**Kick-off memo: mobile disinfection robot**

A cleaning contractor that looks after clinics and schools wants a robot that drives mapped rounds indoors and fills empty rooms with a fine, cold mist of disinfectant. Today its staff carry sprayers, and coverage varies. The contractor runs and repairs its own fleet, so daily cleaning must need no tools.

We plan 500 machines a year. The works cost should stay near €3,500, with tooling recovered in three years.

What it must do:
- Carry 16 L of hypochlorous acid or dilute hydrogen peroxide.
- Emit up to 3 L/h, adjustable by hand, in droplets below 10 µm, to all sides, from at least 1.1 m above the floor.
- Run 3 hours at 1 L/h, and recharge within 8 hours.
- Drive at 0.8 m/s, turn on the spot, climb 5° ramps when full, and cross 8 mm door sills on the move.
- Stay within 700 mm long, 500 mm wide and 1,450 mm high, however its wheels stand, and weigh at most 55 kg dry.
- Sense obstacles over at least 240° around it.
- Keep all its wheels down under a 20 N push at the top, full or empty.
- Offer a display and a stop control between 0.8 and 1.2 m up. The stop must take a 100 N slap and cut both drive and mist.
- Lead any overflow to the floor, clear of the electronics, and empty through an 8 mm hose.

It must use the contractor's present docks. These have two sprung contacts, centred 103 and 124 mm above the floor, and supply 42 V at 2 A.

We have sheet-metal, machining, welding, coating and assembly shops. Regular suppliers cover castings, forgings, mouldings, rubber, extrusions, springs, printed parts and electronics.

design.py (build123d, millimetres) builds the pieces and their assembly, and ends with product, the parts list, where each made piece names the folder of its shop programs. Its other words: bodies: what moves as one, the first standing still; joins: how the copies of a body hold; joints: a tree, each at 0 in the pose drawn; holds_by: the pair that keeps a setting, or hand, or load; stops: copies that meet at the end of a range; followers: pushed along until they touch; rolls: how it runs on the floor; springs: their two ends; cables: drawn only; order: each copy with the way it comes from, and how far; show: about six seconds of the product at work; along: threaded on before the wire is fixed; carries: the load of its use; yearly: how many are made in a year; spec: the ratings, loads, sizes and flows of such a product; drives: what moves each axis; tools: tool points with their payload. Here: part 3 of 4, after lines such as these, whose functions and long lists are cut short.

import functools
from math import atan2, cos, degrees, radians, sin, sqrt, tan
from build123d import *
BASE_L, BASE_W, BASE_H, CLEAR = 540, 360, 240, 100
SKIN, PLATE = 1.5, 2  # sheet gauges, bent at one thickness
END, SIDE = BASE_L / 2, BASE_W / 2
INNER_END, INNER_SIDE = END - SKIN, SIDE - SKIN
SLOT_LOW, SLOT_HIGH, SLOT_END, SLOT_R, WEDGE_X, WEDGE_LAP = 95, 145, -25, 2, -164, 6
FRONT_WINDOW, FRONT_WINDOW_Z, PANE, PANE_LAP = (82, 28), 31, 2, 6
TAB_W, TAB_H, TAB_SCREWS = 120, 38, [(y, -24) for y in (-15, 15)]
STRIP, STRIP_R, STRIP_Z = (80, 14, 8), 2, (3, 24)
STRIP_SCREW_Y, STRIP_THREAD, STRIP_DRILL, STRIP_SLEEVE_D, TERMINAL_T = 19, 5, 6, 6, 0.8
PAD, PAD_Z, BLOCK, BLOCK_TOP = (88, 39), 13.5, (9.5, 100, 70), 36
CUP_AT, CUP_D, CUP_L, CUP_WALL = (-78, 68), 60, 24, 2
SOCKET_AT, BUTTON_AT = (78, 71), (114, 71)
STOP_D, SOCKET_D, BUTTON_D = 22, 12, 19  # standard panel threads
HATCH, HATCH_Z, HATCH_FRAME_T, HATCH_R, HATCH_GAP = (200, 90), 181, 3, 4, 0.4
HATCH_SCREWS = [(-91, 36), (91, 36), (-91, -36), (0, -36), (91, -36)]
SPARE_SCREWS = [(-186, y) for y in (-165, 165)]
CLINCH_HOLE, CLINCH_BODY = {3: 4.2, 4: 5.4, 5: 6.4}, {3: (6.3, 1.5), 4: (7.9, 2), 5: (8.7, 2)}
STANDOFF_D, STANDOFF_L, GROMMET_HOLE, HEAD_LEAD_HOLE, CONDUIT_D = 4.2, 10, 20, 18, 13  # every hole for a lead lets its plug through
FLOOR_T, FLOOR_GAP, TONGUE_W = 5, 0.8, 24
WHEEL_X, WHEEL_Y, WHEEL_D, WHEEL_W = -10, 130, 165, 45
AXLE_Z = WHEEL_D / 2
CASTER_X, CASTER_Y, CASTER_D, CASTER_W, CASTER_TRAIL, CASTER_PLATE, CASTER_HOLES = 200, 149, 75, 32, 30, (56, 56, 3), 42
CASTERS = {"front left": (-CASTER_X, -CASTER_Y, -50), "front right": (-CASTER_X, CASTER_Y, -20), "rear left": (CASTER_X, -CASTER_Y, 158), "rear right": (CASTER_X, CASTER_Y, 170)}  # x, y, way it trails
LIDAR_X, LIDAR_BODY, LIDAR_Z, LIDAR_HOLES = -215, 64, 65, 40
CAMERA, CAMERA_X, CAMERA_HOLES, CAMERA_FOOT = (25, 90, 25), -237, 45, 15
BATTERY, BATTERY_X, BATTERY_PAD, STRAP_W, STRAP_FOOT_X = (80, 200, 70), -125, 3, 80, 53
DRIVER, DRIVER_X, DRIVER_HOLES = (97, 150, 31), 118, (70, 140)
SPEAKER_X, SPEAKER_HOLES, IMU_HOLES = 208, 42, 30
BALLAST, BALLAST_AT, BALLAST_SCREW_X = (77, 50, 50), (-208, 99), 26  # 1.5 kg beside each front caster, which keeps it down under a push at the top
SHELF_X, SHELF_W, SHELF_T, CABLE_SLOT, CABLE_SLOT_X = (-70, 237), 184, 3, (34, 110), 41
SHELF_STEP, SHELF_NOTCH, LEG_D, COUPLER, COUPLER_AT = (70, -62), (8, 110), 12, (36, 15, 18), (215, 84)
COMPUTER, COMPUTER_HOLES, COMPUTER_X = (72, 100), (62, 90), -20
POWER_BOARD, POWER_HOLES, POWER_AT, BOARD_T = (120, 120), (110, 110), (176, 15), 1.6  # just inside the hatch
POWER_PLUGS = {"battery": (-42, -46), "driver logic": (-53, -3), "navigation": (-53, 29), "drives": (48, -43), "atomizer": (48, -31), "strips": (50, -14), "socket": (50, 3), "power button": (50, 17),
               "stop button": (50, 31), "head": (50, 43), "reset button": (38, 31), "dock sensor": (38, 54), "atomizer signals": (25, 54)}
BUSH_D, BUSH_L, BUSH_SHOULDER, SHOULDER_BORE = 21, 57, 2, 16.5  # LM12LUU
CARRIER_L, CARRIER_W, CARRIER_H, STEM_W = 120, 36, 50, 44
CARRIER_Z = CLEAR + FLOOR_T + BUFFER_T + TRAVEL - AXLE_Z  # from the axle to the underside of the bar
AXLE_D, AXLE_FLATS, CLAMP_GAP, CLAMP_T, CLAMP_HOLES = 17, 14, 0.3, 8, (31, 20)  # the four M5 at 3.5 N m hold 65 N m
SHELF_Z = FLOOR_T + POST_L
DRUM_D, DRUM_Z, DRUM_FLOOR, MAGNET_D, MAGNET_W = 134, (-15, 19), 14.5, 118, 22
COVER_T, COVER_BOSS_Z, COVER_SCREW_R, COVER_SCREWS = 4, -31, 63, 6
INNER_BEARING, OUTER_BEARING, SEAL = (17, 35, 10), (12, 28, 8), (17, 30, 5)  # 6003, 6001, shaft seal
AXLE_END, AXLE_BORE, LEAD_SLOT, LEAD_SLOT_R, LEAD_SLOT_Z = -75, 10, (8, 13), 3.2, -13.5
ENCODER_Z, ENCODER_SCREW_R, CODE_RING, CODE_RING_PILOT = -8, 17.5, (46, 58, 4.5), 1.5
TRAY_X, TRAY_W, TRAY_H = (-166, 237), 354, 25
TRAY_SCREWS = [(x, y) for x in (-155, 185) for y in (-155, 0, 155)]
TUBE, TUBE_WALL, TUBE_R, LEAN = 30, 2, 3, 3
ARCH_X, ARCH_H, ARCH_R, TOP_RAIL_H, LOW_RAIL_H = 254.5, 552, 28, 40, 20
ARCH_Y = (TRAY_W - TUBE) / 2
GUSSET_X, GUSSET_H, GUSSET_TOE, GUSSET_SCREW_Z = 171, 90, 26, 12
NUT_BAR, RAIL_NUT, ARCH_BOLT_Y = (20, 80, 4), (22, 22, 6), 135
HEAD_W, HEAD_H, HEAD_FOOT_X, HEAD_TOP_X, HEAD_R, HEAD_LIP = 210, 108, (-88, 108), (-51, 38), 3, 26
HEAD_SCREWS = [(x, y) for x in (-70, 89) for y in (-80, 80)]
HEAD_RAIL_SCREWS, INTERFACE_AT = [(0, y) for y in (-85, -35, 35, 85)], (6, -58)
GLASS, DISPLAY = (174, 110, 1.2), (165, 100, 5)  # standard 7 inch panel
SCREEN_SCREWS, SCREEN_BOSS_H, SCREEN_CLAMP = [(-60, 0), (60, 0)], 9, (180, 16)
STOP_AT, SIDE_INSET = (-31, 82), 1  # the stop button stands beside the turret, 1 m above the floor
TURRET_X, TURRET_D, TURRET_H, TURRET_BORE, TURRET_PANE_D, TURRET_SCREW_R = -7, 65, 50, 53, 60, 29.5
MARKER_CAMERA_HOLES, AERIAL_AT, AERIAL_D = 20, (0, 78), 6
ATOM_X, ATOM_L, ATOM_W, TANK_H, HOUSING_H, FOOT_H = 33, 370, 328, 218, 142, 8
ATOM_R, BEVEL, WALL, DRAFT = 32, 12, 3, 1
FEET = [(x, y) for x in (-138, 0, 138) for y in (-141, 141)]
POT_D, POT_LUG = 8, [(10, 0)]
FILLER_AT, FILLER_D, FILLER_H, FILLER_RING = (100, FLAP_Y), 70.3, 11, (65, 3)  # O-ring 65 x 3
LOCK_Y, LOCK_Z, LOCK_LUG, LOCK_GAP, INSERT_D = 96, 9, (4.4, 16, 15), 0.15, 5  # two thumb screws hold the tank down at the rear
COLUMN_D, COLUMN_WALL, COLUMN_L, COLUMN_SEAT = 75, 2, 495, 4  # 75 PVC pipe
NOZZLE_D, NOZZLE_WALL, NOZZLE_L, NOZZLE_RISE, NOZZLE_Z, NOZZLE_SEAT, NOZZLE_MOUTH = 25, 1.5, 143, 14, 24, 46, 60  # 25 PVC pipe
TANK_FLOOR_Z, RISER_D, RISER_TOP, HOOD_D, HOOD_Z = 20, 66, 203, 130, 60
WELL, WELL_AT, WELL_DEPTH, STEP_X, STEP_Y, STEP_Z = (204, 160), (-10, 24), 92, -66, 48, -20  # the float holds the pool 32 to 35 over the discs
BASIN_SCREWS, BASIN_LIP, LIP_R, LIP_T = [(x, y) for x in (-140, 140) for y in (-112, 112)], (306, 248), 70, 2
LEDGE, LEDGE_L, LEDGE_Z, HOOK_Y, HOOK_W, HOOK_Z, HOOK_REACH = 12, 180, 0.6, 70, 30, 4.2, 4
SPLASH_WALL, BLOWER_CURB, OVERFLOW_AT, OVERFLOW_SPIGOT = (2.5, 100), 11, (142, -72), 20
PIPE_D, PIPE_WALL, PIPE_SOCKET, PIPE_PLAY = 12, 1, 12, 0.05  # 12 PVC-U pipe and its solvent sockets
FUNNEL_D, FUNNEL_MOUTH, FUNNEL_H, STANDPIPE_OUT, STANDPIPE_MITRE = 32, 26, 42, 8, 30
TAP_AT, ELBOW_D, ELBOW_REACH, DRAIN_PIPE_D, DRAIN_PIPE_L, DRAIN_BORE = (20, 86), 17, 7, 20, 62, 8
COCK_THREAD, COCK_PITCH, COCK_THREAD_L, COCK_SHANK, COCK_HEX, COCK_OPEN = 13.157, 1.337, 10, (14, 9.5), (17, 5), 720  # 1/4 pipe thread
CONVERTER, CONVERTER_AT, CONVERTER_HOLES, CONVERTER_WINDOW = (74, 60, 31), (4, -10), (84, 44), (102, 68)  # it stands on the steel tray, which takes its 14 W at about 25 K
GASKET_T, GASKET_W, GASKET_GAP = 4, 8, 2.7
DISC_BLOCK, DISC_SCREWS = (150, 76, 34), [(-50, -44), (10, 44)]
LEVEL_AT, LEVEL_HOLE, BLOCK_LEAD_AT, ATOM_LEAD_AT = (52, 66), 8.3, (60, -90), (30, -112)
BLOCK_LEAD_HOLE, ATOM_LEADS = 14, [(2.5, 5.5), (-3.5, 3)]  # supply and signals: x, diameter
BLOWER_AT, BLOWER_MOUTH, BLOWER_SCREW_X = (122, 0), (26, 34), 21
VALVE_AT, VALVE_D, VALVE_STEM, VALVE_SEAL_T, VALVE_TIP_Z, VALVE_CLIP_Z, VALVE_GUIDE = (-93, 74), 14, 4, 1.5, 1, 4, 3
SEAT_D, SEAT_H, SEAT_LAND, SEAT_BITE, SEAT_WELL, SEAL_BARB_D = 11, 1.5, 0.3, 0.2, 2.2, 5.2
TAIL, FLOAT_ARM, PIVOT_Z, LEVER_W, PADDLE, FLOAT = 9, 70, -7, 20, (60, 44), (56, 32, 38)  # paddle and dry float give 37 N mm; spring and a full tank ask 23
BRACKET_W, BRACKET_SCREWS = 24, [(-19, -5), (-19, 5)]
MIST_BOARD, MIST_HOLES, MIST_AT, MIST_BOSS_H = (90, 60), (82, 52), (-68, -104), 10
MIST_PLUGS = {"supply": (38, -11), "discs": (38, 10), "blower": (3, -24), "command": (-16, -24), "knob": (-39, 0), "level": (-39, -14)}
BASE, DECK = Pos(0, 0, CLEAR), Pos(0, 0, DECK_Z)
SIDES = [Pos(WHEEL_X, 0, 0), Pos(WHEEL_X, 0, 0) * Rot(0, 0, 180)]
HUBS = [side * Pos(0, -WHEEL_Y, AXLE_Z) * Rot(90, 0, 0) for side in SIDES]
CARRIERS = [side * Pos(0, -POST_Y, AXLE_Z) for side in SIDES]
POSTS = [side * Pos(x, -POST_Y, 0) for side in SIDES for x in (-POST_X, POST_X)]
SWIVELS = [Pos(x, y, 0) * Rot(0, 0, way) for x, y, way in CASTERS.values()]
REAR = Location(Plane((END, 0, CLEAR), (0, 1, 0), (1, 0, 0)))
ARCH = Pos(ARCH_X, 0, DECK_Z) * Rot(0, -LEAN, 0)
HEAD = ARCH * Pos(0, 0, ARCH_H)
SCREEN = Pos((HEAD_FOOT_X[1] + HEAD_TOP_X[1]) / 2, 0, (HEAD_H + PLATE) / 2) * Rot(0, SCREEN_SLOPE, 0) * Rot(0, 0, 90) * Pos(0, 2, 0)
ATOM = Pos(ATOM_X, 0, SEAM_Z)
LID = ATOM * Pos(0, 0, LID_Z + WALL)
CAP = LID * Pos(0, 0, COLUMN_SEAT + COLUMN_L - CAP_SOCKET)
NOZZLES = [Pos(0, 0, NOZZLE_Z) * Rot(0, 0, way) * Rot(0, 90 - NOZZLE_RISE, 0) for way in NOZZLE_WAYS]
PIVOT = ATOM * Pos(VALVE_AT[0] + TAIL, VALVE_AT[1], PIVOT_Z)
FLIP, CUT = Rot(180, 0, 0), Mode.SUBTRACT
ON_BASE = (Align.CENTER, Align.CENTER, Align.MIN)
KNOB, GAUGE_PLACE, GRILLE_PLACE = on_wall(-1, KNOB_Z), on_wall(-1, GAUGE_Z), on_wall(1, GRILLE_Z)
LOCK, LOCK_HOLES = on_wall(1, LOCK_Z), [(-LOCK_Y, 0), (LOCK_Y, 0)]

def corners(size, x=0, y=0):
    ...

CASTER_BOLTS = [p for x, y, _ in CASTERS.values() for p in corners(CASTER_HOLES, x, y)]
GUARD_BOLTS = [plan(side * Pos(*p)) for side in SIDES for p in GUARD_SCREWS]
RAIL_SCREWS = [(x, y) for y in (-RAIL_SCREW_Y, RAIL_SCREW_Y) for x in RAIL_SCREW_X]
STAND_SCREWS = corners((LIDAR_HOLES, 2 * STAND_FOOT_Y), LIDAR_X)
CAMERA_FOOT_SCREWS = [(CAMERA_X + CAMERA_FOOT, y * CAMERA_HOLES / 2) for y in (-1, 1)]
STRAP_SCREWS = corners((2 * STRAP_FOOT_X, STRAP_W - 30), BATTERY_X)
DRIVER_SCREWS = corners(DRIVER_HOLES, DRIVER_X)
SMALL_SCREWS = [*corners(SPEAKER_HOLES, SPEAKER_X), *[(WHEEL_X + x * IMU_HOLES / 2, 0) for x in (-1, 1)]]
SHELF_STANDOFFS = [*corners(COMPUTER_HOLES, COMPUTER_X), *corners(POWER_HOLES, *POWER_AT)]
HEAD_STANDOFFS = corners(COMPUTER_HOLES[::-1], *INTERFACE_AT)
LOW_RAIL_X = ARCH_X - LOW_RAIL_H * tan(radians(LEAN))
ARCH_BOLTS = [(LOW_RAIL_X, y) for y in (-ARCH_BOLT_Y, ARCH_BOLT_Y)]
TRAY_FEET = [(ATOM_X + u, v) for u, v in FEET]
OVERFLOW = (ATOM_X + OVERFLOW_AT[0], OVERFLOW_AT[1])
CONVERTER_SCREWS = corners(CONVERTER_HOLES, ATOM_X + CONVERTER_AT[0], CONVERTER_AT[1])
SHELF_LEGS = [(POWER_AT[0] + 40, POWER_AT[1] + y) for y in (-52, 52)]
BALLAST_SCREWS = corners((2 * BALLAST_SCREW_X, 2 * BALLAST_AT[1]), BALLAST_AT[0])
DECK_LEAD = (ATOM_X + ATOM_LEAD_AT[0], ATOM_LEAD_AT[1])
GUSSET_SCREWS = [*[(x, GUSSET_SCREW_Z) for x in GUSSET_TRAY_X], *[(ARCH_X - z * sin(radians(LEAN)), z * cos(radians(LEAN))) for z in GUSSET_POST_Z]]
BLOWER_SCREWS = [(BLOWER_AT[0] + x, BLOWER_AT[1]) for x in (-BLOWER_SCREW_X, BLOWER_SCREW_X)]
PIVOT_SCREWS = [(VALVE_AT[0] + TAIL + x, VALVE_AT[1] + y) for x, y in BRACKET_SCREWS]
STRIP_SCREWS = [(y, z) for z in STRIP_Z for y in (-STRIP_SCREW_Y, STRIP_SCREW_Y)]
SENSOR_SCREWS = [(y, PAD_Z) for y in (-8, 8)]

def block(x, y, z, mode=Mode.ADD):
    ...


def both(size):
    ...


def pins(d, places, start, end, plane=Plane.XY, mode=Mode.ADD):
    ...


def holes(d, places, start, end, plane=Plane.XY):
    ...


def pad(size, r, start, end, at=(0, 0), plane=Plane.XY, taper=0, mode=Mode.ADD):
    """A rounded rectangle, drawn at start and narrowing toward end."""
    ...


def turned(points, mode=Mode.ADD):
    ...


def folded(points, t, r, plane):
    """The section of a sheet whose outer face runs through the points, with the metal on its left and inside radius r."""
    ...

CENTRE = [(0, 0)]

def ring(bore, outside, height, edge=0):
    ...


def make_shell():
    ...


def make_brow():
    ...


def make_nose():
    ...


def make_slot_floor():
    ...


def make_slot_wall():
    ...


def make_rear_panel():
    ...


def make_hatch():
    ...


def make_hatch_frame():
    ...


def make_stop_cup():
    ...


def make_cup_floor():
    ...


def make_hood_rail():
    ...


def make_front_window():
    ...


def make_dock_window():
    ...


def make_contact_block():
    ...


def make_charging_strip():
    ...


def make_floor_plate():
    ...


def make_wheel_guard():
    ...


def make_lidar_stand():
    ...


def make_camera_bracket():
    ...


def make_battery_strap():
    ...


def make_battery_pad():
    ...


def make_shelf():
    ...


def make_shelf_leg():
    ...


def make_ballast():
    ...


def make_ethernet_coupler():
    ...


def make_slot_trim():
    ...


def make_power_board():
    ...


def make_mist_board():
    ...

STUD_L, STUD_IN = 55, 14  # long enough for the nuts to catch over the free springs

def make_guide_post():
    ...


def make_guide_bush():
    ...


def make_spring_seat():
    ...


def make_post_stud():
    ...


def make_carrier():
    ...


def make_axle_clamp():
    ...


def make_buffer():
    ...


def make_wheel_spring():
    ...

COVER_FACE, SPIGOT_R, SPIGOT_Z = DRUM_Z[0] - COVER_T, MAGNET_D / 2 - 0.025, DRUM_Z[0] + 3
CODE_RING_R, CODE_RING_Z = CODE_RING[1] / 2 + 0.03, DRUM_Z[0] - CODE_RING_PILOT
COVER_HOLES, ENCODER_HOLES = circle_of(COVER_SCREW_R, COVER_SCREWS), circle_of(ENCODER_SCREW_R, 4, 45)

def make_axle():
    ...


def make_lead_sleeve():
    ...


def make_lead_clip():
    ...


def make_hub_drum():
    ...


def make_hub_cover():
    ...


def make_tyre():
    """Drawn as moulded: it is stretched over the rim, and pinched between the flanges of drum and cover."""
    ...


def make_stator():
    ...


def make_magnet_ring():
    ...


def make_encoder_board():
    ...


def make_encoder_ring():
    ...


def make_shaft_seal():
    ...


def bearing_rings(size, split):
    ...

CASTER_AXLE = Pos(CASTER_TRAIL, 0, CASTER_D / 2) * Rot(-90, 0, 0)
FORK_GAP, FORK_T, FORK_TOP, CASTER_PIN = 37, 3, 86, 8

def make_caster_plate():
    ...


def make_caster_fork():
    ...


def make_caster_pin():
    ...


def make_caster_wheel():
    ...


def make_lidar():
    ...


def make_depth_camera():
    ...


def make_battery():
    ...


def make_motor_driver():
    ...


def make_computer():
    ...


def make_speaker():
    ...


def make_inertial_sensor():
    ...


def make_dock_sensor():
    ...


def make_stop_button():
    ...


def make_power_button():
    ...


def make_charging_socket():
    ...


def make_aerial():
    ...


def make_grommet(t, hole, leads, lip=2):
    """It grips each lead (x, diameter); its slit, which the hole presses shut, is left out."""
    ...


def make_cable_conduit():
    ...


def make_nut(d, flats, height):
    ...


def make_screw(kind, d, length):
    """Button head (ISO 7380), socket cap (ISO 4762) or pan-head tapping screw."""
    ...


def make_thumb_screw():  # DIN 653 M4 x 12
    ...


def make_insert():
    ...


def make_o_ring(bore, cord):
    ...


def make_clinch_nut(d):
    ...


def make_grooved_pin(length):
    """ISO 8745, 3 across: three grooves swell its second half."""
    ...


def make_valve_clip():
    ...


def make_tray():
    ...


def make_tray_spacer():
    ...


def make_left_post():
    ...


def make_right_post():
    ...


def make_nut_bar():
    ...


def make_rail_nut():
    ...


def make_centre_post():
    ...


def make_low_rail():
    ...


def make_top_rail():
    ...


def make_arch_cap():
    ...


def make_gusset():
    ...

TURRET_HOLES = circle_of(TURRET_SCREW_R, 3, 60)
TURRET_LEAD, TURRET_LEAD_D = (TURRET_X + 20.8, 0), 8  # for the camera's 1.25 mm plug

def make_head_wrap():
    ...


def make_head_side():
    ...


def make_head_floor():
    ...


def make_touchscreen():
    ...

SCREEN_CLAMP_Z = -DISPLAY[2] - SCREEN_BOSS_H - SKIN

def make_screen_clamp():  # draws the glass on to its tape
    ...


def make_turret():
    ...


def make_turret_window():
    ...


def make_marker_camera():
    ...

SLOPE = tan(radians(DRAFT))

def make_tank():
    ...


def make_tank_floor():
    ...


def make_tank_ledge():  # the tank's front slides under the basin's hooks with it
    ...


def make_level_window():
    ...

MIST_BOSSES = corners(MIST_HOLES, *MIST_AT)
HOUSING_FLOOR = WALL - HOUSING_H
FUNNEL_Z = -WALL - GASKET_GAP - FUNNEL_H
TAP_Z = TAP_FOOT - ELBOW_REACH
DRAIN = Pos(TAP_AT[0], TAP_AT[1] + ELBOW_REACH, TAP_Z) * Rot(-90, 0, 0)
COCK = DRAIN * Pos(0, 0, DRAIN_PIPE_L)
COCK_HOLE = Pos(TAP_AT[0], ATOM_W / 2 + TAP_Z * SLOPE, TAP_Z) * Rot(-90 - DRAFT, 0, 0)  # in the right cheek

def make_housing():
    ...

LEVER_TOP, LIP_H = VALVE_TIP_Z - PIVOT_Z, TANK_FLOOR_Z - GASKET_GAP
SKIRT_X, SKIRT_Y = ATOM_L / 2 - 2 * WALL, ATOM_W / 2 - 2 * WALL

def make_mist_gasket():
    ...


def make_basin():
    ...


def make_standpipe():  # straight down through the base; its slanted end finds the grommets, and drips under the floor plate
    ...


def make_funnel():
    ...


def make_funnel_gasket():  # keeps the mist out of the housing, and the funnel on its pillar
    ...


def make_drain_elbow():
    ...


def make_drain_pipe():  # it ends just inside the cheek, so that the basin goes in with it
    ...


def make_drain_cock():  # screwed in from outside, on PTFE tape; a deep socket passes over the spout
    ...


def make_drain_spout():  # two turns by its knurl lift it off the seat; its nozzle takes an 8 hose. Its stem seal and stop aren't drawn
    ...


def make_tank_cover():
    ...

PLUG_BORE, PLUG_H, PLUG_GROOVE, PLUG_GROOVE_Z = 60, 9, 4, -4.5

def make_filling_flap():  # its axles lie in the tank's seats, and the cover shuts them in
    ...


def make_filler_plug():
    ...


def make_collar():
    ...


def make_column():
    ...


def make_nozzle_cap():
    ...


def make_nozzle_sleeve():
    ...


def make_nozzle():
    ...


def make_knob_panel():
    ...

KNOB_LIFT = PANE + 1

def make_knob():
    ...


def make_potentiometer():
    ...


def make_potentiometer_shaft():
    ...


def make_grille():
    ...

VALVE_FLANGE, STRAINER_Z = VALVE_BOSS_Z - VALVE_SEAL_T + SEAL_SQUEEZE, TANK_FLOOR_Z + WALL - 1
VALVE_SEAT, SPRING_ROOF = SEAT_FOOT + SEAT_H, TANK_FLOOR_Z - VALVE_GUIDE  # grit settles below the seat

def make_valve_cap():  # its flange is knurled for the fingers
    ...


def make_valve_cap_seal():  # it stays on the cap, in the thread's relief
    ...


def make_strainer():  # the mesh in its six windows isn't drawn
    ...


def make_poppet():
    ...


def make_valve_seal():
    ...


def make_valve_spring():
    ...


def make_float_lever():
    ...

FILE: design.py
def make_float_bracket():
    y, low = BRACKET_W / 2, STEP_Z - PIVOT_Z
    with BuildPart() as part:
        pad((30, BRACKET_W - 5 * SKIN + 1), 2, low, low + SKIN, (-10, 0))
        extrude(folded([(-y, 5), (-y, low), (y, low), (y, 5)], SKIN, SKIN, Plane.YZ), amount=6, both=True)
        holes(3, CENTRE, -y, y, Plane.XZ)
        holes(3.9, BRACKET_SCREWS, low, low + SKIN)
    return part.part


def make_float():
    with BuildPart() as part:
        Box(*FLOAT, align=(Align.CENTER, Align.CENTER, Align.MAX))
        fillet(part.edges(), 5)
        holes(4, CENTRE, -9, 0)
    return part.part


# ---- Bought units of the atomizer
def make_disc_block():
    x, y, z = DISC_BLOCK
    with BuildPart() as part:
        pad((x, y), 6, 0, z)
        for u, v in DISC_SCREWS:
            pad((14, 14), 4, 0, WALL, (u, v * 42 / 44))
        holes(3.9, DISC_SCREWS, 0, WALL)
        with Locations((0, 0, z)), GridLocations(36, 34, 3, 2):
            Cylinder(13, 3)
            Cylinder(10, 6, mode=CUT)
        pins(12, [(BLOCK_LEAD_AT[0] + 5, -26)], z, z + 8)
    return part.part


def make_converter():  # bedded on heat paste
    x, y, z = CONVERTER
    with BuildPart() as part:
        pad((CONVERTER_HOLES[0] + 10, y), 3, 0, PLATE)
        pad((x, y), 3, PLATE, z - 6)
        with Locations((0, 0, z - 6)), GridLocations(0, 8, 1, 8):
            Box(x - 6, 2, 6, align=ON_BASE)
        holes(3.4, corners(CONVERTER_HOLES), 0, PLATE)
    return part.part


def make_level_switch():
    with BuildPart() as part:
        turned([(0, -14), (4, -14), (4, 0), (8, 0), (8, 5), (4, 5), (4, 34), (11, 34, 2), (11, 52, 2), (4, 52), (4, 58), (6, 58), (6, 60), (0, 60)])
    return part.part


def make_level_switch_seal():
    return ring(8, 16, VALVE_SEAL_T)


def make_blower():
    (t, w), centre = BLOWER_MOUTH, (18, -46)
    with BuildPart() as part:
        pad((2 * BLOWER_SCREW_X + 9, w + 8), 3, 0, -WALL)
        block(both(t + 4), both(w + 4), (-WALL, centre[1]))
        pins(75, [centre], *both(t + 4), Plane.YZ)
        holes(48, [centre], t / 2 - 16, t, Plane.YZ)
        pins(28, [centre], t / 2 - 16, t / 2 - 2, Plane.YZ)
        holes(66, [centre], -t / 2, t / 2 - 16, Plane.YZ)
        pins(28, [centre], -t / 2, t / 2 - 16, Plane.YZ)
        block(both(t), both(w), (0, -30), CUT)
        with Locations((t / 2 + 1.4, *centre)), GridLocations(0, 8, 1, 6):
            Box(1.2, 2, 52)
        holes(3.9, [(x, 0) for x in both(2 * BLOWER_SCREW_X)], 0, -WALL)
    return part.part


def at(frame, places, z, down=False):
    """Places of fasteners on a face of a sub-assembly; down: the head is on its -z side."""
    return [frame * Pos(u, v, z) * (FLIP if down else Pos()) for u, v in places]


if __name__ == "__main__":
    m3x6, m3x8, m3x16, m4x8, m4x10, m6x12 = (make_screw("button", *size) for size in ((3, 6), (3, 8), (3, 16), (4, 8), (4, 10), (6, 12)))
    m5x10, m5x12, m5x30 = (make_screw("button", 5, length) for length in (10, 12, 30))
    m3x10_cap, m5x8_cap, m5x20_cap, m6x16_cap = (make_screw("cap", *size) for size in ((3, 10), (5, 8), (5, 20), (6, 16)))
    st35, st29 = make_screw("tapping", 3.5, 13), make_screw("tapping", 2.9, 9.5)
    rail, guard, guide_post, bush, buffer, spring = make_hood_rail(), make_wheel_guard(), make_guide_post(), make_guide_bush(), make_buffer(), make_wheel_spring()
    carrier, clamp, axle, drum, cover, tyre = make_carrier(), make_axle_clamp(), make_axle(), make_hub_drum(), make_hub_cover(), make_tyre()

    stator, magnets, encoder, code_ring, seal = make_stator(), make_magnet_ring(), make_encoder_board(), make_encoder_ring(), make_shaft_seal()
    large, small, lead_sleeve = bearing_rings(INNER_BEARING, 22.8), bearing_rings(OUTER_BEARING, 17.1), make_lead_sleeve()
    caster_plate, fork, caster_pin, caster_wheel = make_caster_plate(), make_caster_fork(), make_caster_pin(), make_caster_wheel()
    computer, standoff, clinch, spacer, strip = make_computer(), ring(3, STANDOFF_D, STANDOFF_L), {d: make_clinch_nut(d) for d in CLINCH_HOLE}, make_tray_spacer(), make_charging_strip()
    gusset, head_side, sleeve, nozzle, thumb_screw = make_gusset(), make_head_side(), make_nozzle_sleeve(), make_nozzle(), make_thumb_screw()
    lead_clip, nut_bar, rail_nut, spring_seat, stud, leg = make_lead_clip(), make_nut_bar(), make_rail_nut(), make_spring_seat(), make_post_stud(), make_shelf_leg()
    button, button_nut, ballast = make_power_button(), make_nut(BUTTON_D, 22, 3), make_ballast()

    floor = BASE * Pos(0, 0, FLOOR_T)
    shelf = BASE * Pos(0, 0, SHELF_Z)
    cup = REAR * Pos(*CUP_AT, -SKIN - CUP_L)
    bar = AXLE_Z + CARRIER_Z
    camera = BASE * Pos(CAMERA_X, 0, FRONT_WINDOW_Z)
    gussets = [DECK * Pos(0, y, 0) * Rot(90, 0, 0) for y in (-TRAY_W / 2, TRAY_W / 2 + PLATE)]
    turret = HEAD * Pos(TURRET_X, 0, HEAD_H)
    valve = ATOM * Pos(*VALVE_AT, 0)
    knob = ATOM * KNOB
    filler = LID * Pos(*FILLER_AT, -WALL)
    funnel = ATOM * Pos(*OVERFLOW_AT, FUNNEL_Z)
    pipe_way = [(0, PIPE_D - 1.2)]

    assembly = Compound(children=[
        BASE * make_floor_plate(),  # Floor plate-1
        BASE * make_shell(),  # Shell-1
        BASE * make_brow(),  # Brow-1
        BASE * make_nose(),  # Nose-1
        BASE * Pos(0, 0, SLOT_LOW - SKIN) * make_slot_floor(),  # Slot floor-1
        BASE * Pos(0, 0, SLOT_LOW) * make_slot_wall(),  # Slot wall-1
        REAR * make_rear_panel(),  # Rear panel-1
        REAR * Pos(0, HATCH_Z, -SKIN) * make_hatch_frame(),  # Hatch frame-1
        REAR * Pos(0, HATCH_Z, 0) * make_hatch(),  # Hatch-1
        *[p * m3x6 for p in at(REAR * Pos(0, HATCH_Z), HATCH_SCREWS, 0)],  # Hatch screw
        cup * make_stop_cup(),  # Stop cup-1
        cup * Pos(0, 0, -SKIN) * make_cup_floor(),  # Cup floor-1
        cup * button,  # Reset button-1
        cup * Pos(0, 0, -SKIN) * FLIP * button_nut,  # Reset button nut-1
        REAR * Pos(*BUTTON_AT) * button,  # Power button-1
        REAR * Pos(*BUTTON_AT, -SKIN) * FLIP * button_nut,  # Power button nut-1
        REAR * Pos(*SOCKET_AT) * make_charging_socket(),  # Charging socket-1
        REAR * Pos(*SOCKET_AT, -SKIN) * FLIP * make_nut(SOCKET_D, 14, 3),  # Socket nut-1
        *[floor * Rot(0, 0, turn) * Pos(0, -INNER_SIDE, 0) * rail for turn in (0, 180)],  # Hood rail
        *[p * m4x10 for p in at(BASE, RAIL_SCREWS, 0, True)],  # Hood screw
        *[p * clinch[5] for p in at(DECK, TRAY_SCREWS + SPARE_SCREWS, -SKIN, True)],  # Clinch nut
        *[p * m5x10 for p in at(DECK, SPARE_SCREWS, 0)],  # Deck screw
        DECK * Pos(*DECK_LEAD) * make_grommet(SKIN, GROMMET_HOLE, ATOM_LEADS),  # Deck grommet-1
        DECK * Pos(*OVERFLOW) * make_grommet(SKIN, GROMMET_HOLE, pipe_way),  # Deck pipe grommet-1
        DECK * Pos(ARCH_X, 0, -SKIN) * FLIP * make_grommet(SKIN + TUBE_WALL, HEAD_LEAD_HOLE, [(0, CONDUIT_D - 1)]),  # Conduit grommet-1
        BASE * Pos(-INNER_END, 0, FRONT_WINDOW_Z) * Location(Plane.YZ) * make_front_window(),  # Front window-1
        REAR * Pos(0, 0, -SKIN - PANE) * make_dock_window(),  # Dock window-1
        REAR * make_contact_block(),  # Contact block-1
        *[p * m4x10 for p in at(REAR, TAB_SCREWS, 0)],  # Block screw
        *[REAR * Pos(0, z) * strip for z in STRIP_Z],  # Charging strip
        *[p * m3x16 for p in at(REAR, STRIP_SCREWS, -SKIN - BLOCK[0] - TERMINAL_T, True)],  # Strip screw
        *[p * ring(3.2, STRIP_SLEEVE_D, SKIN + BLOCK[0]) for p in at(REAR, STRIP_SCREWS, 0, True)],  # Strip sleeve
        *[p * ring(3.2, 8, TERMINAL_T) for p in at(REAR, STRIP_SCREWS, -SKIN - BLOCK[0], True)],  # Strip terminal
        REAR * make_dock_sensor(),  # Dock sensor-1
        *[p * m3x8 for p in at(REAR, SENSOR_SCREWS, -SKIN - BLOCK[0] - PLATE, True)],  # Dock sensor screw
        *[BASE * Pos(x, y) * caster_plate for x, y, _ in CASTERS.values()],  # Caster plate
        *[p * fork for p in SWIVELS],  # Caster fork
        *[p * CASTER_AXLE * caster_pin for p in SWIVELS],  # Caster pin
        *[p * CASTER_AXLE * caster_wheel for p in SWIVELS],  # Caster wheel
        *[p * m5x8_cap for p in at(BASE, CASTER_BOLTS, -CASTER_PLATE[2], True)],  # Caster bolt
        *[BASE * side * guard for side in SIDES],  # Wheel guard
        *[p * m4x8 for p in at(BASE, GUARD_BOLTS, -PLATE, True)],  # Guard screw
        *[p * axle for p in HUBS],  # Axle
        *[p * Pos(0, 0, AXLE_END) * lead_sleeve for p in HUBS],  # Lead sleeve
        *[p * stator for p in HUBS],  # Stator
        *[p * Pos(0, 0, ENCODER_Z) * encoder for p in HUBS],  # Encoder board
        *[p * m3x6 for hub in HUBS for p in at(hub, ENCODER_HOLES, ENCODER_Z - BOARD_T, True)],  # Encoder screw
        *[p * Pos(0, 0, CODE_RING_Z) * code_ring for p in HUBS],  # Encoder ring
        *[p * Pos(0, 0, DRUM_Z[0] - INNER_BEARING[2]) * large[0] for p in HUBS],  # Cover bearing inner
        *[p * Pos(0, 0, DRUM_Z[0] - INNER_BEARING[2]) * large[1] for p in HUBS],  # Cover bearing outer
        *[p * Pos(0, 0, DRUM_FLOOR) * small[0] for p in HUBS],  # Drum bearing inner
        *[p * Pos(0, 0, DRUM_FLOOR) * small[1] for p in HUBS],  # Drum bearing outer
        *[p * Pos(0, 0, COVER_BOSS_Z) * seal for p in HUBS],  # Shaft seal
        *[p * magnets for p in HUBS],  # Magnet ring
        *[p * drum for p in HUBS],  # Hub drum
        *[p * cover for p in HUBS],  # Hub cover
        *[p * m3x10_cap for hub in HUBS for p in at(hub, COVER_HOLES, COVER_FACE, True)],  # Hub screw
        *[p * tyre for p in HUBS],  # Tyre
        *[p * carrier for p in CARRIERS],  # Carrier
        *[p * Pos(0, 0, -AXLE_FLATS / 2 - CLAMP_T) * clamp for p in CARRIERS],  # Axle clamp
        *[p * m5x20_cap for place in CARRIERS for p in at(place, corners(CLAMP_HOLES), -AXLE_FLATS / 2 - CLAMP_T, True)],  # Clamp screw
        *[p * lead_clip for p in HUBS],  # Lead clip
        *[p * Pos(0, 0, bar + BUSH_SHOULDER) * bush for p in POSTS],  # Guide bush
        *[floor * p * guide_post for p in POSTS],  # Guide post
        *[floor * p * buffer for p in POSTS],  # Lower buffer
        *[p * Pos(0, 0, bar + BUSH_SHOULDER + BUSH_L) * buffer for p in POSTS],  # Upper buffer
        *[p * Pos(0, 0, bar + CARRIER_H) * spring for p in POSTS],  # Wheel spring
        *[shelf * p * spring_seat for p in POSTS],  # Spring seat
        *[BASE * p * FLIP * ring(6.4, 17, 3) for p in POSTS],  # Post washer
        *[BASE * p * Pos(0, 0, -3) * FLIP * m6x16_cap for p in POSTS],  # Post screw
        *[shelf * p * Pos(0, 0, STUD_L - STUD_IN) * stud for p in POSTS],  # Post stud
        *[p * leg for p in at(floor, SHELF_LEGS, 0)],  # Shelf leg
        *[p * m5x12 for p in at(BASE, SHELF_LEGS, 0, True) + at(shelf, SHELF_LEGS, SHELF_T)],  # Leg screw
        *[p * ballast for p in at(floor, [(BALLAST_AT[0], y) for y in both(2 * BALLAST_AT[1])], 0)],  # Ballast
        *[p * m5x12 for p in at(BASE, BALLAST_SCREWS, 0, True)],  # Ballast screw
        shelf * make_shelf(),  # Shelf-1
        *[shelf * p * Pos(0, 0, SHELF_T) * make_nut(6, 10, 7) for p in POSTS],  # Shelf nut
        shelf * Pos(*COUPLER_AT, SHELF_T) * make_ethernet_coupler(),  # Ethernet coupler-1
        shelf * Pos(CABLE_SLOT_X, 0) * make_slot_trim(),  # Slot trim-1
        *[p * standoff for p in at(shelf, SHELF_STANDOFFS, 0)],  # Shelf standoff
        shelf * Pos(COMPUTER_X, 0, STANDOFF_L) * computer,  # Navigation computer-1
        shelf * Pos(*POWER_AT, STANDOFF_L) * make_power_board(),  # Power board-1
        *[p * m3x6 for p in at(shelf, SHELF_STANDOFFS, STANDOFF_L + BOARD_T)],  # Board screw
        floor * Pos(BATTERY_X, 0) * make_battery(),  # Battery-1
        floor * Pos(BATTERY_X, 0, BATTERY[2]) * make_battery_pad(),  # Battery pad-1
        floor * Pos(BATTERY_X, 0) * make_battery_strap(),  # Battery strap-1
        *[p * m4x8 for p in at(floor, STRAP_SCREWS, PLATE)],  # Strap screw
        floor * Pos(DRIVER_X, 0) * make_motor_driver(),  # Motor driver-1
        *[p * m4x8 for p in at(floor, DRIVER_SCREWS, PLATE)],  # Driver screw, thread lock
        floor * Pos(SPEAKER_X, 0) * make_speaker(),  # Speaker-1
        floor * Pos(WHEEL_X, 0) * make_inertial_sensor(),  # Inertial sensor-1
        *[p * m3x6 for p in at(floor, SMALL_SCREWS, PLATE)],  # Floor screw
        floor * Pos(LIDAR_X, 0) * make_lidar_stand(),  # Lidar stand-1
        BASE * Pos(LIDAR_X, 0, LIDAR_Z) * make_lidar(),  # Lidar-1
        *[p * m3x8 for p in at(BASE, corners(LIDAR_HOLES, LIDAR_X), LIDAR_Z - PLATE, True)],  # Lidar screw
        *[p * m4x8 for p in at(floor, STAND_SCREWS, PLATE)],  # Stand screw
        floor * Pos(CAMERA_X, 0) * make_camera_bracket(),  # Camera bracket-1
        camera * make_depth_camera(),  # Depth camera-1
        *[p * m3x6 for p in at(camera * Location(Plane.YZ), [(y, 0) for y in both(CAMERA_HOLES)], PLATE)],  # Camera screw
        *[p * m4x8 for p in at(floor, CAMERA_FOOT_SCREWS, PLATE)],  # Bracket screw
        DECK * make_tray(),  # Tray-1
        *[p * spacer for p in at(DECK, TRAY_SCREWS, 0)],  # Tray spacer
        *[p * clinch[4] for p in at(DECK, TRAY_FEET, TRAY_H - PLATE, True)],  # Foot nut
        *[p * clinch[3] for p in at(DECK, CONVERTER_SCREWS, TRAY_H - PLATE, True)],  # Converter nut
        *[p * clinch[4] for p in at(gussets[0], GUSSET_SCREWS[:2], -PLATE, True) + at(gussets[1], GUSSET_SCREWS[:2], 2 * PLATE)],  # Gusset nut
        *[p * m5x30 for p in at(DECK, TRAY_SCREWS, TRAY_H)],  # Tray screw
        DECK * Pos(*DECK_LEAD, TRAY_H) * make_grommet(PLATE, GROMMET_HOLE, ATOM_LEADS),  # Tray grommet-1
        DECK * Pos(*OVERFLOW, TRAY_H) * make_grommet(PLATE, GROMMET_HOLE, pipe_way),  # Tray pipe grommet-1
        ARCH * Pos(0, -ARCH_Y) * make_left_post(),  # Left post-1
        ARCH * Pos(0, ARCH_Y) * make_right_post(),  # Right post-1
        *[ARCH * Pos(0, y) * Rot(90, 0, 0) * nut_bar for y in (TUBE_WALL + NUT_BAR[2] - TRAY_W / 2, TRAY_W / 2 - TUBE_WALL)],  # Nut bar
        ARCH * make_centre_post(),  # Centre post-1
        DECK * Pos(LOW_RAIL_X, 0, LOW_RAIL_H / 2) * make_low_rail(),  # Low rail-1
        *[p * rail_nut for p in at(DECK, ARCH_BOLTS, TUBE_WALL)],  # Rail nut
        *[p * ring(6.4, 12, 1.6) for p in at(DECK, ARCH_BOLTS, -SKIN, True)],  # Arch washer
        *[p * m6x12 for p in at(DECK, ARCH_BOLTS, -SKIN - 1.6, True)],  # Arch bolt
        HEAD * Pos(0, 0, -TOP_RAIL_H) * make_top_rail(),  # Top rail-1
        HEAD * Pos(0, 0, -TOP_RAIL_H) * make_arch_cap(),  # Arch cap-1
        *[p * clinch[4] for p in at(HEAD, HEAD_RAIL_SCREWS, -PLATE, True)],  # Cap nut
        *[p * Pos(GUSSET_X, 0) * gusset for p in gussets],  # Gusset
        *[p * m4x8 for p in at(gussets[0], GUSSET_SCREWS, PLATE) + at(gussets[1], GUSSET_SCREWS, 0, True)],  # Gusset screw
        HEAD * make_head_floor(),  # Head floor-1
        *[p * m4x8 for p in at(HEAD, HEAD_RAIL_SCREWS, PLATE)],  # Head floor screw
        ARCH * make_cable_conduit(),  # Cable conduit-1
        *[p * standoff for p in at(HEAD, HEAD_STANDOFFS, 0)],  # Head standoff
        HEAD * Pos(*INTERFACE_AT, STANDOFF_L) * Rot(0, 0, 90) * computer,  # Interface computer-1
        *[p * m3x6 for p in at(HEAD, HEAD_STANDOFFS, STANDOFF_L + BOARD_T)],  # Interface screw
        HEAD * make_head_wrap(),  # Head wrap-1
        *[HEAD * Pos(0, y, 0) * Rot(90, 0, 0) * head_side for y in (SIDE_INSET + SKIN - HEAD_W / 2, HEAD_W / 2 - SIDE_INSET)],  # Head side
        *[p * clinch[3] for p in at(HEAD, HEAD_SCREWS, PLATE + SKIN)],  # Head nut
        *[p * m3x6 for p in at(HEAD, HEAD_SCREWS, 0, True)],  # Head screw
        HEAD * SCREEN * make_touchscreen(),  # Touchscreen-1
        HEAD * SCREEN * make_screen_clamp(),  # Screen clamp-1
        *[p * m3x6 for p in at(HEAD * SCREEN, SCREEN_SCREWS, SCREEN_CLAMP_Z, True)],  # Screen screw
        HEAD * Pos(*STOP_AT, HEAD_H) * make_stop_button(),  # Stop button-1
        HEAD * Pos(*STOP_AT, HEAD_H - SKIN) * FLIP * make_nut(STOP_D, 27, 4),  # Stop button nut-1
        HEAD * Pos(*TURRET_LEAD, HEAD_H) * make_grommet(SKIN, TURRET_LEAD_D, [(0, 2)], 1.2),  # Turret grommet-1
        turret * make_turret(),  # Turret-1
        turret * Pos(0, 0, TURRET_H - PANE) * make_turret_window(),  # Turret window-1
        turret * make_marker_camera(),  # Marker camera-1
        *[p * m3x8 for p in at(turret, TURRET_HOLES + [(0, y) for y in both(MARKER_CAMERA_HOLES)], -SKIN, True)],  # Turret screw
        HEAD * Pos(*AERIAL_AT, HEAD_H) * make_aerial(),  # Aerial-1
        HEAD * Pos(*AERIAL_AT, HEAD_H - SKIN) * FLIP * make_nut(AERIAL_D, 8, 2),  # Aerial nut-1
        ATOM * make_housing(),  # Housing-1
        *[p * ring(4.3, 9, 0.8) for p in at(ATOM, FEET, HOUSING_FLOOR - FOOT_H)],  # Foot washer
        *[p * m4x8 for p in at(ATOM, FEET, HOUSING_FLOOR - FOOT_H + 0.8)],  # Foot screw
        ATOM * Pos(*MIST_AT, HOUSING_FLOOR + MIST_BOSS_H) * make_mist_board(),  # Mist board-1
        *[p * st29 for p in at(ATOM, MIST_BOSSES, HOUSING_FLOOR + MIST_BOSS_H + BOARD_T)],  # Mist board screw
        ATOM * Pos(*CONVERTER_AT, -HOUSING_H - FOOT_H) * make_converter(),  # Converter-1
        *[p * m3x6 for p in at(DECK, CONVERTER_SCREWS, TRAY_H + PLATE)],  # Converter screw
        knob * make_knob_panel(),  # Knob panel-1
        knob * make_potentiometer(),  # Potentiometer-1
        knob * make_potentiometer_shaft(),  # Potentiometer shaft-1
        knob * Pos(0, 0, PANE) * make_nut(POT_D, 11, 2),  # Potentiometer nut-1
        knob * Pos(0, 0, KNOB_LIFT) * make_knob(),  # Knob-1
        ATOM * GRILLE_PLACE * make_grille(),  # Grille-1
        ATOM * make_basin(),  # Basin-1
        *[p * st35 for p in at(ATOM, BASIN_SCREWS, 0)],  # Basin screw
        *[p * make_insert() for p in at(ATOM * LOCK, LOCK_HOLES, -2 * WALL - LOCK_GAP)],  # Basin insert
        Pos(*OVERFLOW, CLEAR - STANDPIPE_OUT) * make_standpipe(),  # Standpipe-1
        funnel * make_funnel(),  # Funnel-1
        funnel * Pos(0, 0, FUNNEL_H) * make_funnel_gasket(),  # Funnel gasket-1
        ATOM * Pos(*TAP_AT, TAP_Z) * make_drain_elbow(),  # Drain elbow-1
        ATOM * DRAIN * make_drain_pipe(),  # Drain pipe-1
        ATOM * COCK_HOLE * make_grommet(WALL, GROMMET_HOLE, [(0, COCK_SHANK[0] - 1.2)]),  # Drain grommet-1
        ATOM * COCK * make_drain_cock(),  # Drain cock-1
        ATOM * COCK * make_drain_spout(),  # Drain spout-1
        ATOM * Pos(0, 0, -WELL_DEPTH) * make_disc_block(),  # Disc block-1
        *[p * st35 for p in at(ATOM, DISC_SCREWS, WALL - WELL_DEPTH) + at(ATOM, PIVOT_SCREWS, STEP_Z + SKIN)],  # Pool screw
        ATOM * Pos(*BLOCK_LEAD_AT) * make_grommet(WALL, BLOCK_LEAD_HOLE, [(0, 4.5)]),  # Basin grommet-1
        ATOM * Pos(*LEVEL_AT, 1.2 - WELL_DEPTH) * make_level_switch(),  # Level switch-1
        ATOM * Pos(*LEVEL_AT, -WELL_DEPTH) * make_level_switch_seal(),  # Level switch seal-1
        ATOM * Pos(*LEVEL_AT, -WELL_DEPTH - WALL) * FLIP * make_nut(8, 13, 4),  # Level switch nut-1
        ATOM * Pos(*BLOWER_AT, -WALL) * make_blower(),  # Blower-1
        *[p * st35 for p in at(ATOM, BLOWER_SCREWS, -2 * WALL, True)],  # Blower screw
        PIVOT * make_float_bracket(),  # Float bracket-1
        PIVOT * make_float_lever(),  # Float lever-1
        PIVOT * Pos(0, BRACKET_W / 2) * Rot(90, 0, 0) * make_grooved_pin(BRACKET_W),  # Float pin-1
        PIVOT * Pos(FLOAT_ARM, 0, LEVER_TOP - SKIN) * make_float(),  # Float-1
        PIVOT * Pos(FLOAT_ARM, 0, LEVER_TOP) * m4x8,  # Float screw-1
        ATOM * make_tank(),  # Tank-1
        ATOM * GAUGE_PLACE * make_level_window(),  # Level window-1
        ATOM * make_tank_floor(),  # Tank floor-1
        ATOM * Pos(LEDGE_Z * SLOPE - SKIRT_X, 0, LEDGE_Z) * Rot(0, DRAFT, 0) * make_tank_ledge(),  # Tank ledge-1
        *[p * thumb_screw for p in at(ATOM * LOCK, LOCK_HOLES, 0)],  # Thumb screw
        ATOM * Pos(0, 0, TANK_FLOOR_Z - GASKET_T) * make_mist_gasket(),  # Mist gasket-1
        valve * make_valve_cap(),  # Valve cap-1
        valve * Pos(0, 0, VALVE_FLANGE) * make_valve_cap_seal(),  # Valve cap seal-1
        valve * Pos(0, 0, STRAINER_Z) * make_strainer(),  # Strainer-1
        valve * make_poppet(),  # Poppet-1
        valve * Pos(0, 0, VALVE_SEAT - SEAT_BITE) * make_valve_seal(),  # Valve seal-1
        valve * Pos(0, 0, VALVE_CLIP_Z + 0.6) * make_valve_spring(),  # Valve spring-1
        valve * Pos(0, 0, VALVE_CLIP_Z) * make_valve_clip(),  # Valve clip-1
        LID * make_tank_cover(),  # Tank cover-1
        LID * make_filling_flap(),  # Filling flap-1
        filler * make_filler_plug(),  # Filler plug-1
        filler * Pos(0, 0, PLUG_GROOVE_Z) * make_o_ring(*FILLER_RING),  # Filler seal-1
        LID * make_collar(),  # Collar-1
        LID * Pos(0, 0, COLUMN_SEAT) * make_column(),  # Column-1
        CAP * make_nozzle_cap(),  # Nozzle cap-1
        *[CAP * p * sleeve for p in NOZZLES],  # Nozzle sleeve
        *[CAP * p * Pos(0, 0, NOZZLE_SEAT) * nozzle for p in NOZZLES],  # Nozzle
    ])


WHITE, WHITE_PLASTIC, BLACK, BLACK_PLASTIC, ZINC, TINTED = "#f0f0ee paint", "#f4f2f0 plastic", "#1b1d22 paint", "#1c1c1e plastic", "zinc steel", "#15161a plastic"
SHEET, STEEL, ALLOY, STAINLESS = "steel DC01", "mild steel S235", "aluminium 6061-T6", "stainless steel 316"


def made(material, finish, *names):
    return {name: {"folder": name.lower().replace(" ", "_"), "material": material, "finish": finish} for name in names}


def standard(what, *names, **more):
    return {name: {"bought": what, **more} for name in names}


def unit(what, finish, grams, material="ABS", threads=()):
    return {"bought": what, "finish": finish, "grams": grams, "material": material, **({"threads": list(threads)} if threads else {})}


def thread(d, pitch, start, end, male=False):
    return {"male": male, "d": d, "pitch": pitch, "from": list(start), "to": list(end)}


def threads(d, pitch, places, start, end, male=False):
    return [thread(d, pitch, (u, v, start), (u, v, end), male) for u, v in places]


def some(name, first, last=None):
    return [f"{name}-{k}" for k in range(first, (last or first) + 1)]


def share(name, each, k):
    return some(name, (k - 1) * each + 1, k * each)


def point(place, *p):
    return [round(v, 3) for v in (place * Pos(*p)).position]


def way(place, *v):
    return [round(c, 5) for c in (place * Pos(*(v or (0, 0, 1)))).position - place.position]

def put(copies, *path, **more):
    """A step of assembly; path: the moves that take the copies from their place outward."""
    step = {"put": [copies] if isinstance(copies, str) else copies, **more}
    if len(path) == 1:
        step |= {"from": [round(c, 5) for c in Vector(*path[0]).normalized()], "travel": round(Vector(*path[0]).length, 1)}
    return step | ({"path": [list(p) for p in path]} if len(path) > 1 else {})


def group(name, *steps):
    return {"group": name, "steps": list(steps)}


def above(mm):
    return 0, 0, mm


def behind(mm):
    return mm, 0, 0


def right(mm):
    return 0, mm, 0


def along(place, mm):
    return tuple(c * mm for c in way(place))


WHEELS = {1: "left", 2: "right"}
CASTER_NAMES = dict(enumerate(CASTERS, 1))
CASTER, POT = "swivel plate caster 75 mm, polyurethane tread, ball races, 50 kg", "panel potentiometer 10k, 6 mm knurled shaft, with its nut"
DRAIN_COCK = "screw-down drain cock R1/4, stainless, with a captive knurled spout for an 8 hose and EPDM seals"
ENCODER = "magnetic ring encoder kit 5 V, 4096 counts"
MOTOR = "frameless outer-rotor brushless hub motor 36 V 200 W, 105 x 20 stack, 6 N m, with three Hall sensors"


def wheel_steps(k):
    out = lambda mm: along(HUBS[k - 1], mm)
    return [
        group(f"drum {k}", put(f"Hub drum-{k}"), put([f"Drum bearing inner-{k}", f"Drum bearing outer-{k}"], out(-45)), put(f"Magnet ring-{k}", out(-40)), put(f"Tyre-{k}", out(-60))),
        group(f"cover {k}", put(f"Hub cover-{k}"), put([f"Cover bearing inner-{k}", f"Cover bearing outer-{k}"], out(20)), put(f"Encoder ring-{k}", out(20)), put(f"Shaft seal-{k}", out(-20))),
        group(f"stator {k}", put(f"Stator-{k}"), put(f"Encoder board-{k}", out(-20)), put(share("Encoder screw", 4, k), out(-20))),
        group(f"hub {k}", put(f"Axle-{k}"), put(f"Lead sleeve-{k}", out(-60)), put(f"@stator {k}", out(50)),
              put(f"@drum {k}", out(60)), put(f"@cover {k}", out(-75)), put(share("Hub screw", 6, k), out(-25))),
        group(f"drive {k}", put(f"Carrier-{k}"), put(share("Guide bush", 2, k), above(60)), put(f"@hub {k}", out(60)), put(f"Axle clamp-{k}", above(-20)), put(share("Clamp screw", 4, k), above(-25)),
              put(f"Lead clip-{k}", out(-20))),
    ]


def caster_steps(k):
    """A bolt over the fork is laid in from the side; the fork is swung clear for the key."""
    trails = radians(CASTERS[CASTER_NAMES[k]][2])
    over_fork = lambda u, v: u * cos(trails) + v * sin(trails) > -20 and abs(v * cos(trails) - u * sin(trails)) < FORK_GAP / 2 + FORK_T + 4.5
    bolts = [put(bolt, above(-9), (4 * u, 4 * v, 0)) if over_fork(u, v) else put(bolt, above(-25)) for bolt, (u, v) in zip(share("Caster bolt", 4, k), corners(CASTER_HOLES))]
    return [put([f"Caster {part}-{k}" for part in ("plate", "fork", "pin", "wheel")], above(-30)), *bolts]


def course(d, corners, body="chassis"):
    """Points and headings along straight runs between the corners, joined by bends of over three diameters' radius."""
    corners = [Vector(*p) for p in corners]
    ways = [(b - a).normalized() for a, b in zip(corners, corners[1:])]
    stations = [(corners[0], ways[0])]
    for p, a, b in zip(corners[1:], ways, ways[1:]):
        r, half = 3.2 * d, radians(a.get_angle(b)) / 2
        middle = p + (b - a).normalized() * r * (1 / cos(half) - 1)
        stations += [(p - a * r * tan(half), a), *([(middle, (a + b).normalized())] if half > 0.5 else []), (p + b * r * tan(half), b)]
    return [[body, [round(c, 2) for c in p], [round(c, 4) for c in heading]] for p, heading in [*stations, (corners[-1], ways[-1])]]


def cable(d, *corners, finish="black rubber"):
    return {"d": d, "finish": finish, "through": course(d, corners)}


def onto(place, z):
    """The last two corners of a cable that comes along at height z and goes down into a socket."""
    return (*place[:2], z), place


def within(frame, *corners):
    return [point(frame, *p) for p in corners]


def wheel_lead(k, d, finish, inside, lane, terminal):
    """Through the hollow axle, up through the floor, and in a slack arch to the driver."""
    side, (x, y, _) = 2 * k - 3, inside[-1]
    fixed = course(d, within(HUBS[k - 1], *inside, (x, y, lane - WHEEL_Y), (x, 19, lane - WHEEL_Y)), f"{WHEELS[k]} carrier")
    return {"d": d, "finish": finish, "through": [*fixed, ["chassis", [DRIVER_FACE - 22, side * terminal, DRIVER_Z + 12], [0.5, 0, -0.866]], ["chassis", [DRIVER_FACE, side * terminal, DRIVER_Z], [1, 0, 0]]]}


FLOOR_Z, BOARD_Z = CLEAR + FLOOR_T, CLEAR + SHELF_Z + STANDOFF_L + BOARD_T
DRIVER_FACE, DRIVER_Z, STRIP_BACK = DRIVER_X - DRIVER[0] / 2, FLOOR_Z + 12, END - SKIN - BLOCK[0] - 1.1
POWER = {name: (POWER_AT[0] + u, POWER_AT[1] + v, BOARD_Z) for name, (u, v) in POWER_PLUGS.items()}
MIST = {name: point(ATOM, MIST_AT[0] + u, MIST_AT[1] + v, HOUSING_FLOOR + MIST_BOSS_H + BOARD_T) for name, (u, v) in MIST_PLUGS.items()}
NAVIGATION, INTERFACE = Pos(COMPUTER_X, 0, BOARD_Z), HEAD * Pos(*INTERFACE_AT, STANDOFF_L + BOARD_T) * Rot(0, 0, 90)
COUPLER_PORTS = [(COUPLER_AT[0] + 0.3 * x, COUPLER_AT[1], CLEAR + SHELF_Z + SHELF_T + 9) for x in both(COUPLER[0])]
CONVERTER_LEADS = [point(ATOM, CONVERTER_AT[0] + x, CONVERTER_AT[1] - CONVERTER[1] / 2, 18 - HOUSING_H - FOOT_H) for x in (22.5, -22.5)]
SUPPLY_WAY, SIGNAL_WAY = ((DECK_LEAD[0] + x, DECK_LEAD[1]) for x, _ in ATOM_LEADS)
RED, ORANGE, GREY, BLUE = "#b02820 rubber", "#d07020 rubber", "grey rubber", "#3058a8 rubber"


def pin_of(computer, y):
    return point(computer, 6.5 - COMPUTER[0] / 2, y, 10 - BOARD_T)


def port_of(computer, y, out=18):
    """The last two corners of a cable that goes into a USB or Ethernet port."""
    return within(computer, (COMPUTER[0] / 2 + out, y, 6.5), (COMPUTER[0] / 2, y, 6.5))


def strip_lead(side, z, out, height, pin):
    plug = (POWER["strips"][0], POWER["strips"][1] + 3.96 * pin, BOARD_Z)
    return cable(2, (STRIP_BACK, side * (STRIP_SCREW_Y + 3.9), CLEAR + z), (STRIP_BACK, side * out, CLEAR + z), (STRIP_BACK, side * out, height - 45), *onto(plug, height), finish=RED if pin > 0 else "black rubber")


def up_the_post(x, y, low, high):
    return point(ARCH, x, y, low), point(HEAD, x, y, high)


# Rails: pack 37 V (30 to 42 V), 20 A fuse; drive rail, 15 A at peak, behind the stop relay and a transistor that closes 0.4 s later, once 47 ohm have charged the capacitors;
#   12 V 3 A from the power board's converter, behind the power button, for the computers and the driver's logic; 5 V from the computers; in the atomizer a steady 36 V 6 A
#   from its converter, and 12 V 0.5 A and 5 V 0.1 A from the mist board. Charging: 42 V 2 A from the strips or the socket, through diodes.
# Hub motors: driver channels 1 and 2, three phase wires of 1.5 mm2 each; their encoders and Hall sensors: the driver's sensor inputs, one lead of eight cores each; the driver: CAN to the navigation computer.
# Stop button: opens relay and transistor, which cuts drives and atomizer, and takes away the driver's enable; the driver, still on 12 V, then shorts the phases. There is no holding brake.
#   Only the reset button closes them again, and not while the charging cord is in. The navigation computer can open them too, and reads stop button, drive rail, strips and socket.
# Lidar (Ethernet and 12 V), depth camera (USB), inertial sensor, speaker: navigation computer. Touchscreen, marker camera, aerial: interface computer.
# Discs and blower: the mist board's two switches; knob and level switch: its inputs; its command and low-liquid lines, and the dock sensor: by the power board to the navigation computer.
# Every lead of hood, head and atomizer ends just inside the hatch, each in a plug that fits no other socket; they are pulled there before the hood is lifted.
CABLES = [
    cable(6.5, (BATTERY_X + BATTERY[0] / 2, -46, 160), (42, -46, 160), (42, -46, 295), *onto(POWER["battery"], 295), finish=RED),  # battery
    cable(6, (DRIVER_FACE, -18, DRIVER_Z), (32, -18, DRIVER_Z), (32, -18, 282), *onto(POWER["drives"], 282), finish=RED),  # driver's supply
    cable(3.5, (DRIVER_FACE, 2, DRIVER_Z), (52, 2, DRIVER_Z), (52, 2, 275), *onto(POWER["driver logic"], 275), finish=ORANGE),  # its 12 V and enable
    *[wheel_lead(k, 2.4, colour, [(35, y, -9.2), (x, y, -9.2)], 44.5 + y, 44 + 1.5 * y) for k in WHEELS for x, y, colour in ((2, -2.45, ORANGE), (2.6, 0, BLUE), (2, 2.45, "#307840 rubber"))],  # phases
    *[wheel_lead(k, 4, GREY, [(-15, 0, -11.6), (-1.1, 0, -11.6)], 39, 33) for k in WHEELS],  # encoders and Hall sensors
    cable(3, (DRIVER_FACE, 22, DRIVER_Z), (44, 22, DRIVER_Z), (44, 22, 274), *onto(pin_of(NAVIGATION, 22), 274), finish=GREY),  # CAN
    cable(5.5, *onto(POWER["navigation"], 304)[::-1], *onto(pin_of(NAVIGATION, 4), 304)),  # navigation computer's supply and signals
    cable(4, (LIDAR_X, 0, CLEAR + LIDAR_Z), (LIDAR_X, 0, 140), (-176, 0, 140), (-176, -9, 186), (34, -9, 186), *port_of(NAVIGATION, -9), finish=BLUE),  # lidar
    cable(4, (CAMERA_X, 35, CLEAR + FRONT_WINDOW_Z), (-176, 35, CLEAR + FRONT_WINDOW_Z), (-176, 27, 186), (34, 27, 186), *port_of(NAVIGATION, 27)),  # depth camera
    cable(3, (WHEEL_X, 0, FLOOR_Z + 12), (WHEEL_X, 0, 205), (-95, -10, 205), (-95, -10, 275), *onto(pin_of(NAVIGATION, -10), 275), finish=GREY),  # inertial sensor
    cable(2.5, (SPEAKER_X, 0, FLOOR_Z + 22), (SPEAKER_X, 0, 165), (50, 14, 165), (50, 14, 282), *onto(pin_of(NAVIGATION, 14), 282)),  # speaker
    cable(3, (END - SKIN - BLOCK[0] - 6, 0, 185), (242, 0, 185), (242, 69, 225), (242, 69, 266), *onto(POWER["dock sensor"], 266), finish=GREY),  # dock sensor
    cable(3, *within(REAR, (*CUP_AT, -SKIN - CUP_L - 34), (*CUP_AT, -73), (CUP_AT[0], 170, -73)), *onto(POWER["reset button"], 270)),  # reset button
    cable(4, *within(REAR, (*BUTTON_AT, -34), (*BUTTON_AT, -100), (BUTTON_AT[0], 186, -100)), (190, 32, 286), *onto(POWER["power button"], 286)),  # power button
    cable(4, *within(REAR, (*SOCKET_AT, -20), (*SOCKET_AT, -40)), (250, 50, 228), (250, 50, 272), *onto(POWER["socket"], 272), finish=RED),  # charging socket
    *[strip_lead(side, z, out, height, first + (side > 0)) for z, out, height, first in ((STRIP_Z[0], 42, 266, -1.5), (STRIP_Z[1], 34, 278, 0.5)) for side in (-1, 1)],  # charging strips
    cable(3.5, *onto(POWER["stop button"], 302)[::-1], *up_the_post(-0.5, 2.8, -38, 24), *within(HEAD, (*STOP_AT, 24), (*STOP_AT, HEAD_H - 40)), finish=ORANGE),  # stop button, up the centre post
    cable(4, *onto(POWER["head"], 314)[::-1], (222, -1.5, 314), *up_the_post(-2.2, -1.5, -26, 50), *within(HEAD, (0, -87.5, 50)), pin_of(INTERFACE, 6)),  # head's supply
    cable(4, *port_of(NAVIGATION, 9)[::-1], (34, 9, 292), (70, COUPLER_AT[1], 292), (120, *COUPLER_PORTS[0][1:]), COUPLER_PORTS[0], finish=BLUE),  # Ethernet to the coupler
    cable(4, COUPLER_PORTS[1], (258, *COUPLER_PORTS[1][1:]), (258, COUPLER_AT[1], 290), *up_the_post(2.4, -1, -50, 18), port_of(INTERFACE, 6)[1], finish=BLUE),  # and on to the head
    cable(3, *within(HEAD * SCREEN, (28, 14, -DISPLAY[2] - 5), (28, 14, -48)), *port_of(INTERFACE, -27, 24)),  # touchscreen
    cable(2, *within(HEAD, (TURRET_X + 15, 0, HEAD_H + 13), (*TURRET_LEAD, HEAD_H + 9), (*TURRET_LEAD, 80)), *port_of(INTERFACE, -9, 30)),  # marker camera
    cable(2, *within(HEAD, (*AERIAL_AT, HEAD_H - 14), (*AERIAL_AT, 65), (-15, -87.5, 65)), pin_of(INTERFACE, 21), finish=GREY),  # aerial
    cable(5.5, *onto(POWER["atomizer"], 300)[::-1], (110, SUPPLY_WAY[1], 300), (110, SUPPLY_WAY[1], 215), (*SUPPLY_WAY, 215), (*SUPPLY_WAY, 412),
          (CONVERTER_LEADS[0][0], -58, CONVERTER_LEADS[0][2]), CONVERTER_LEADS[0], finish=RED),  # atomizer's supply, with a drip loop
    cable(3, *onto(POWER["atomizer signals"], 316)[::-1], (35, SIGNAL_WAY[1], 316), (35, SIGNAL_WAY[1], 270), (*SIGNAL_WAY, 270), (*SIGNAL_WAY, 412), (-18, -142, 412), *onto(MIST["command"], 412), finish=GREY),  # its signals, likewise
    cable(4.5, CONVERTER_LEADS[1], (CONVERTER_LEADS[1][0], -76, CONVERTER_LEADS[1][2]), (CONVERTER_LEADS[1][0], -76, 436), *onto(MIST["supply"], 436), finish=RED),  # 36 V to the mist board
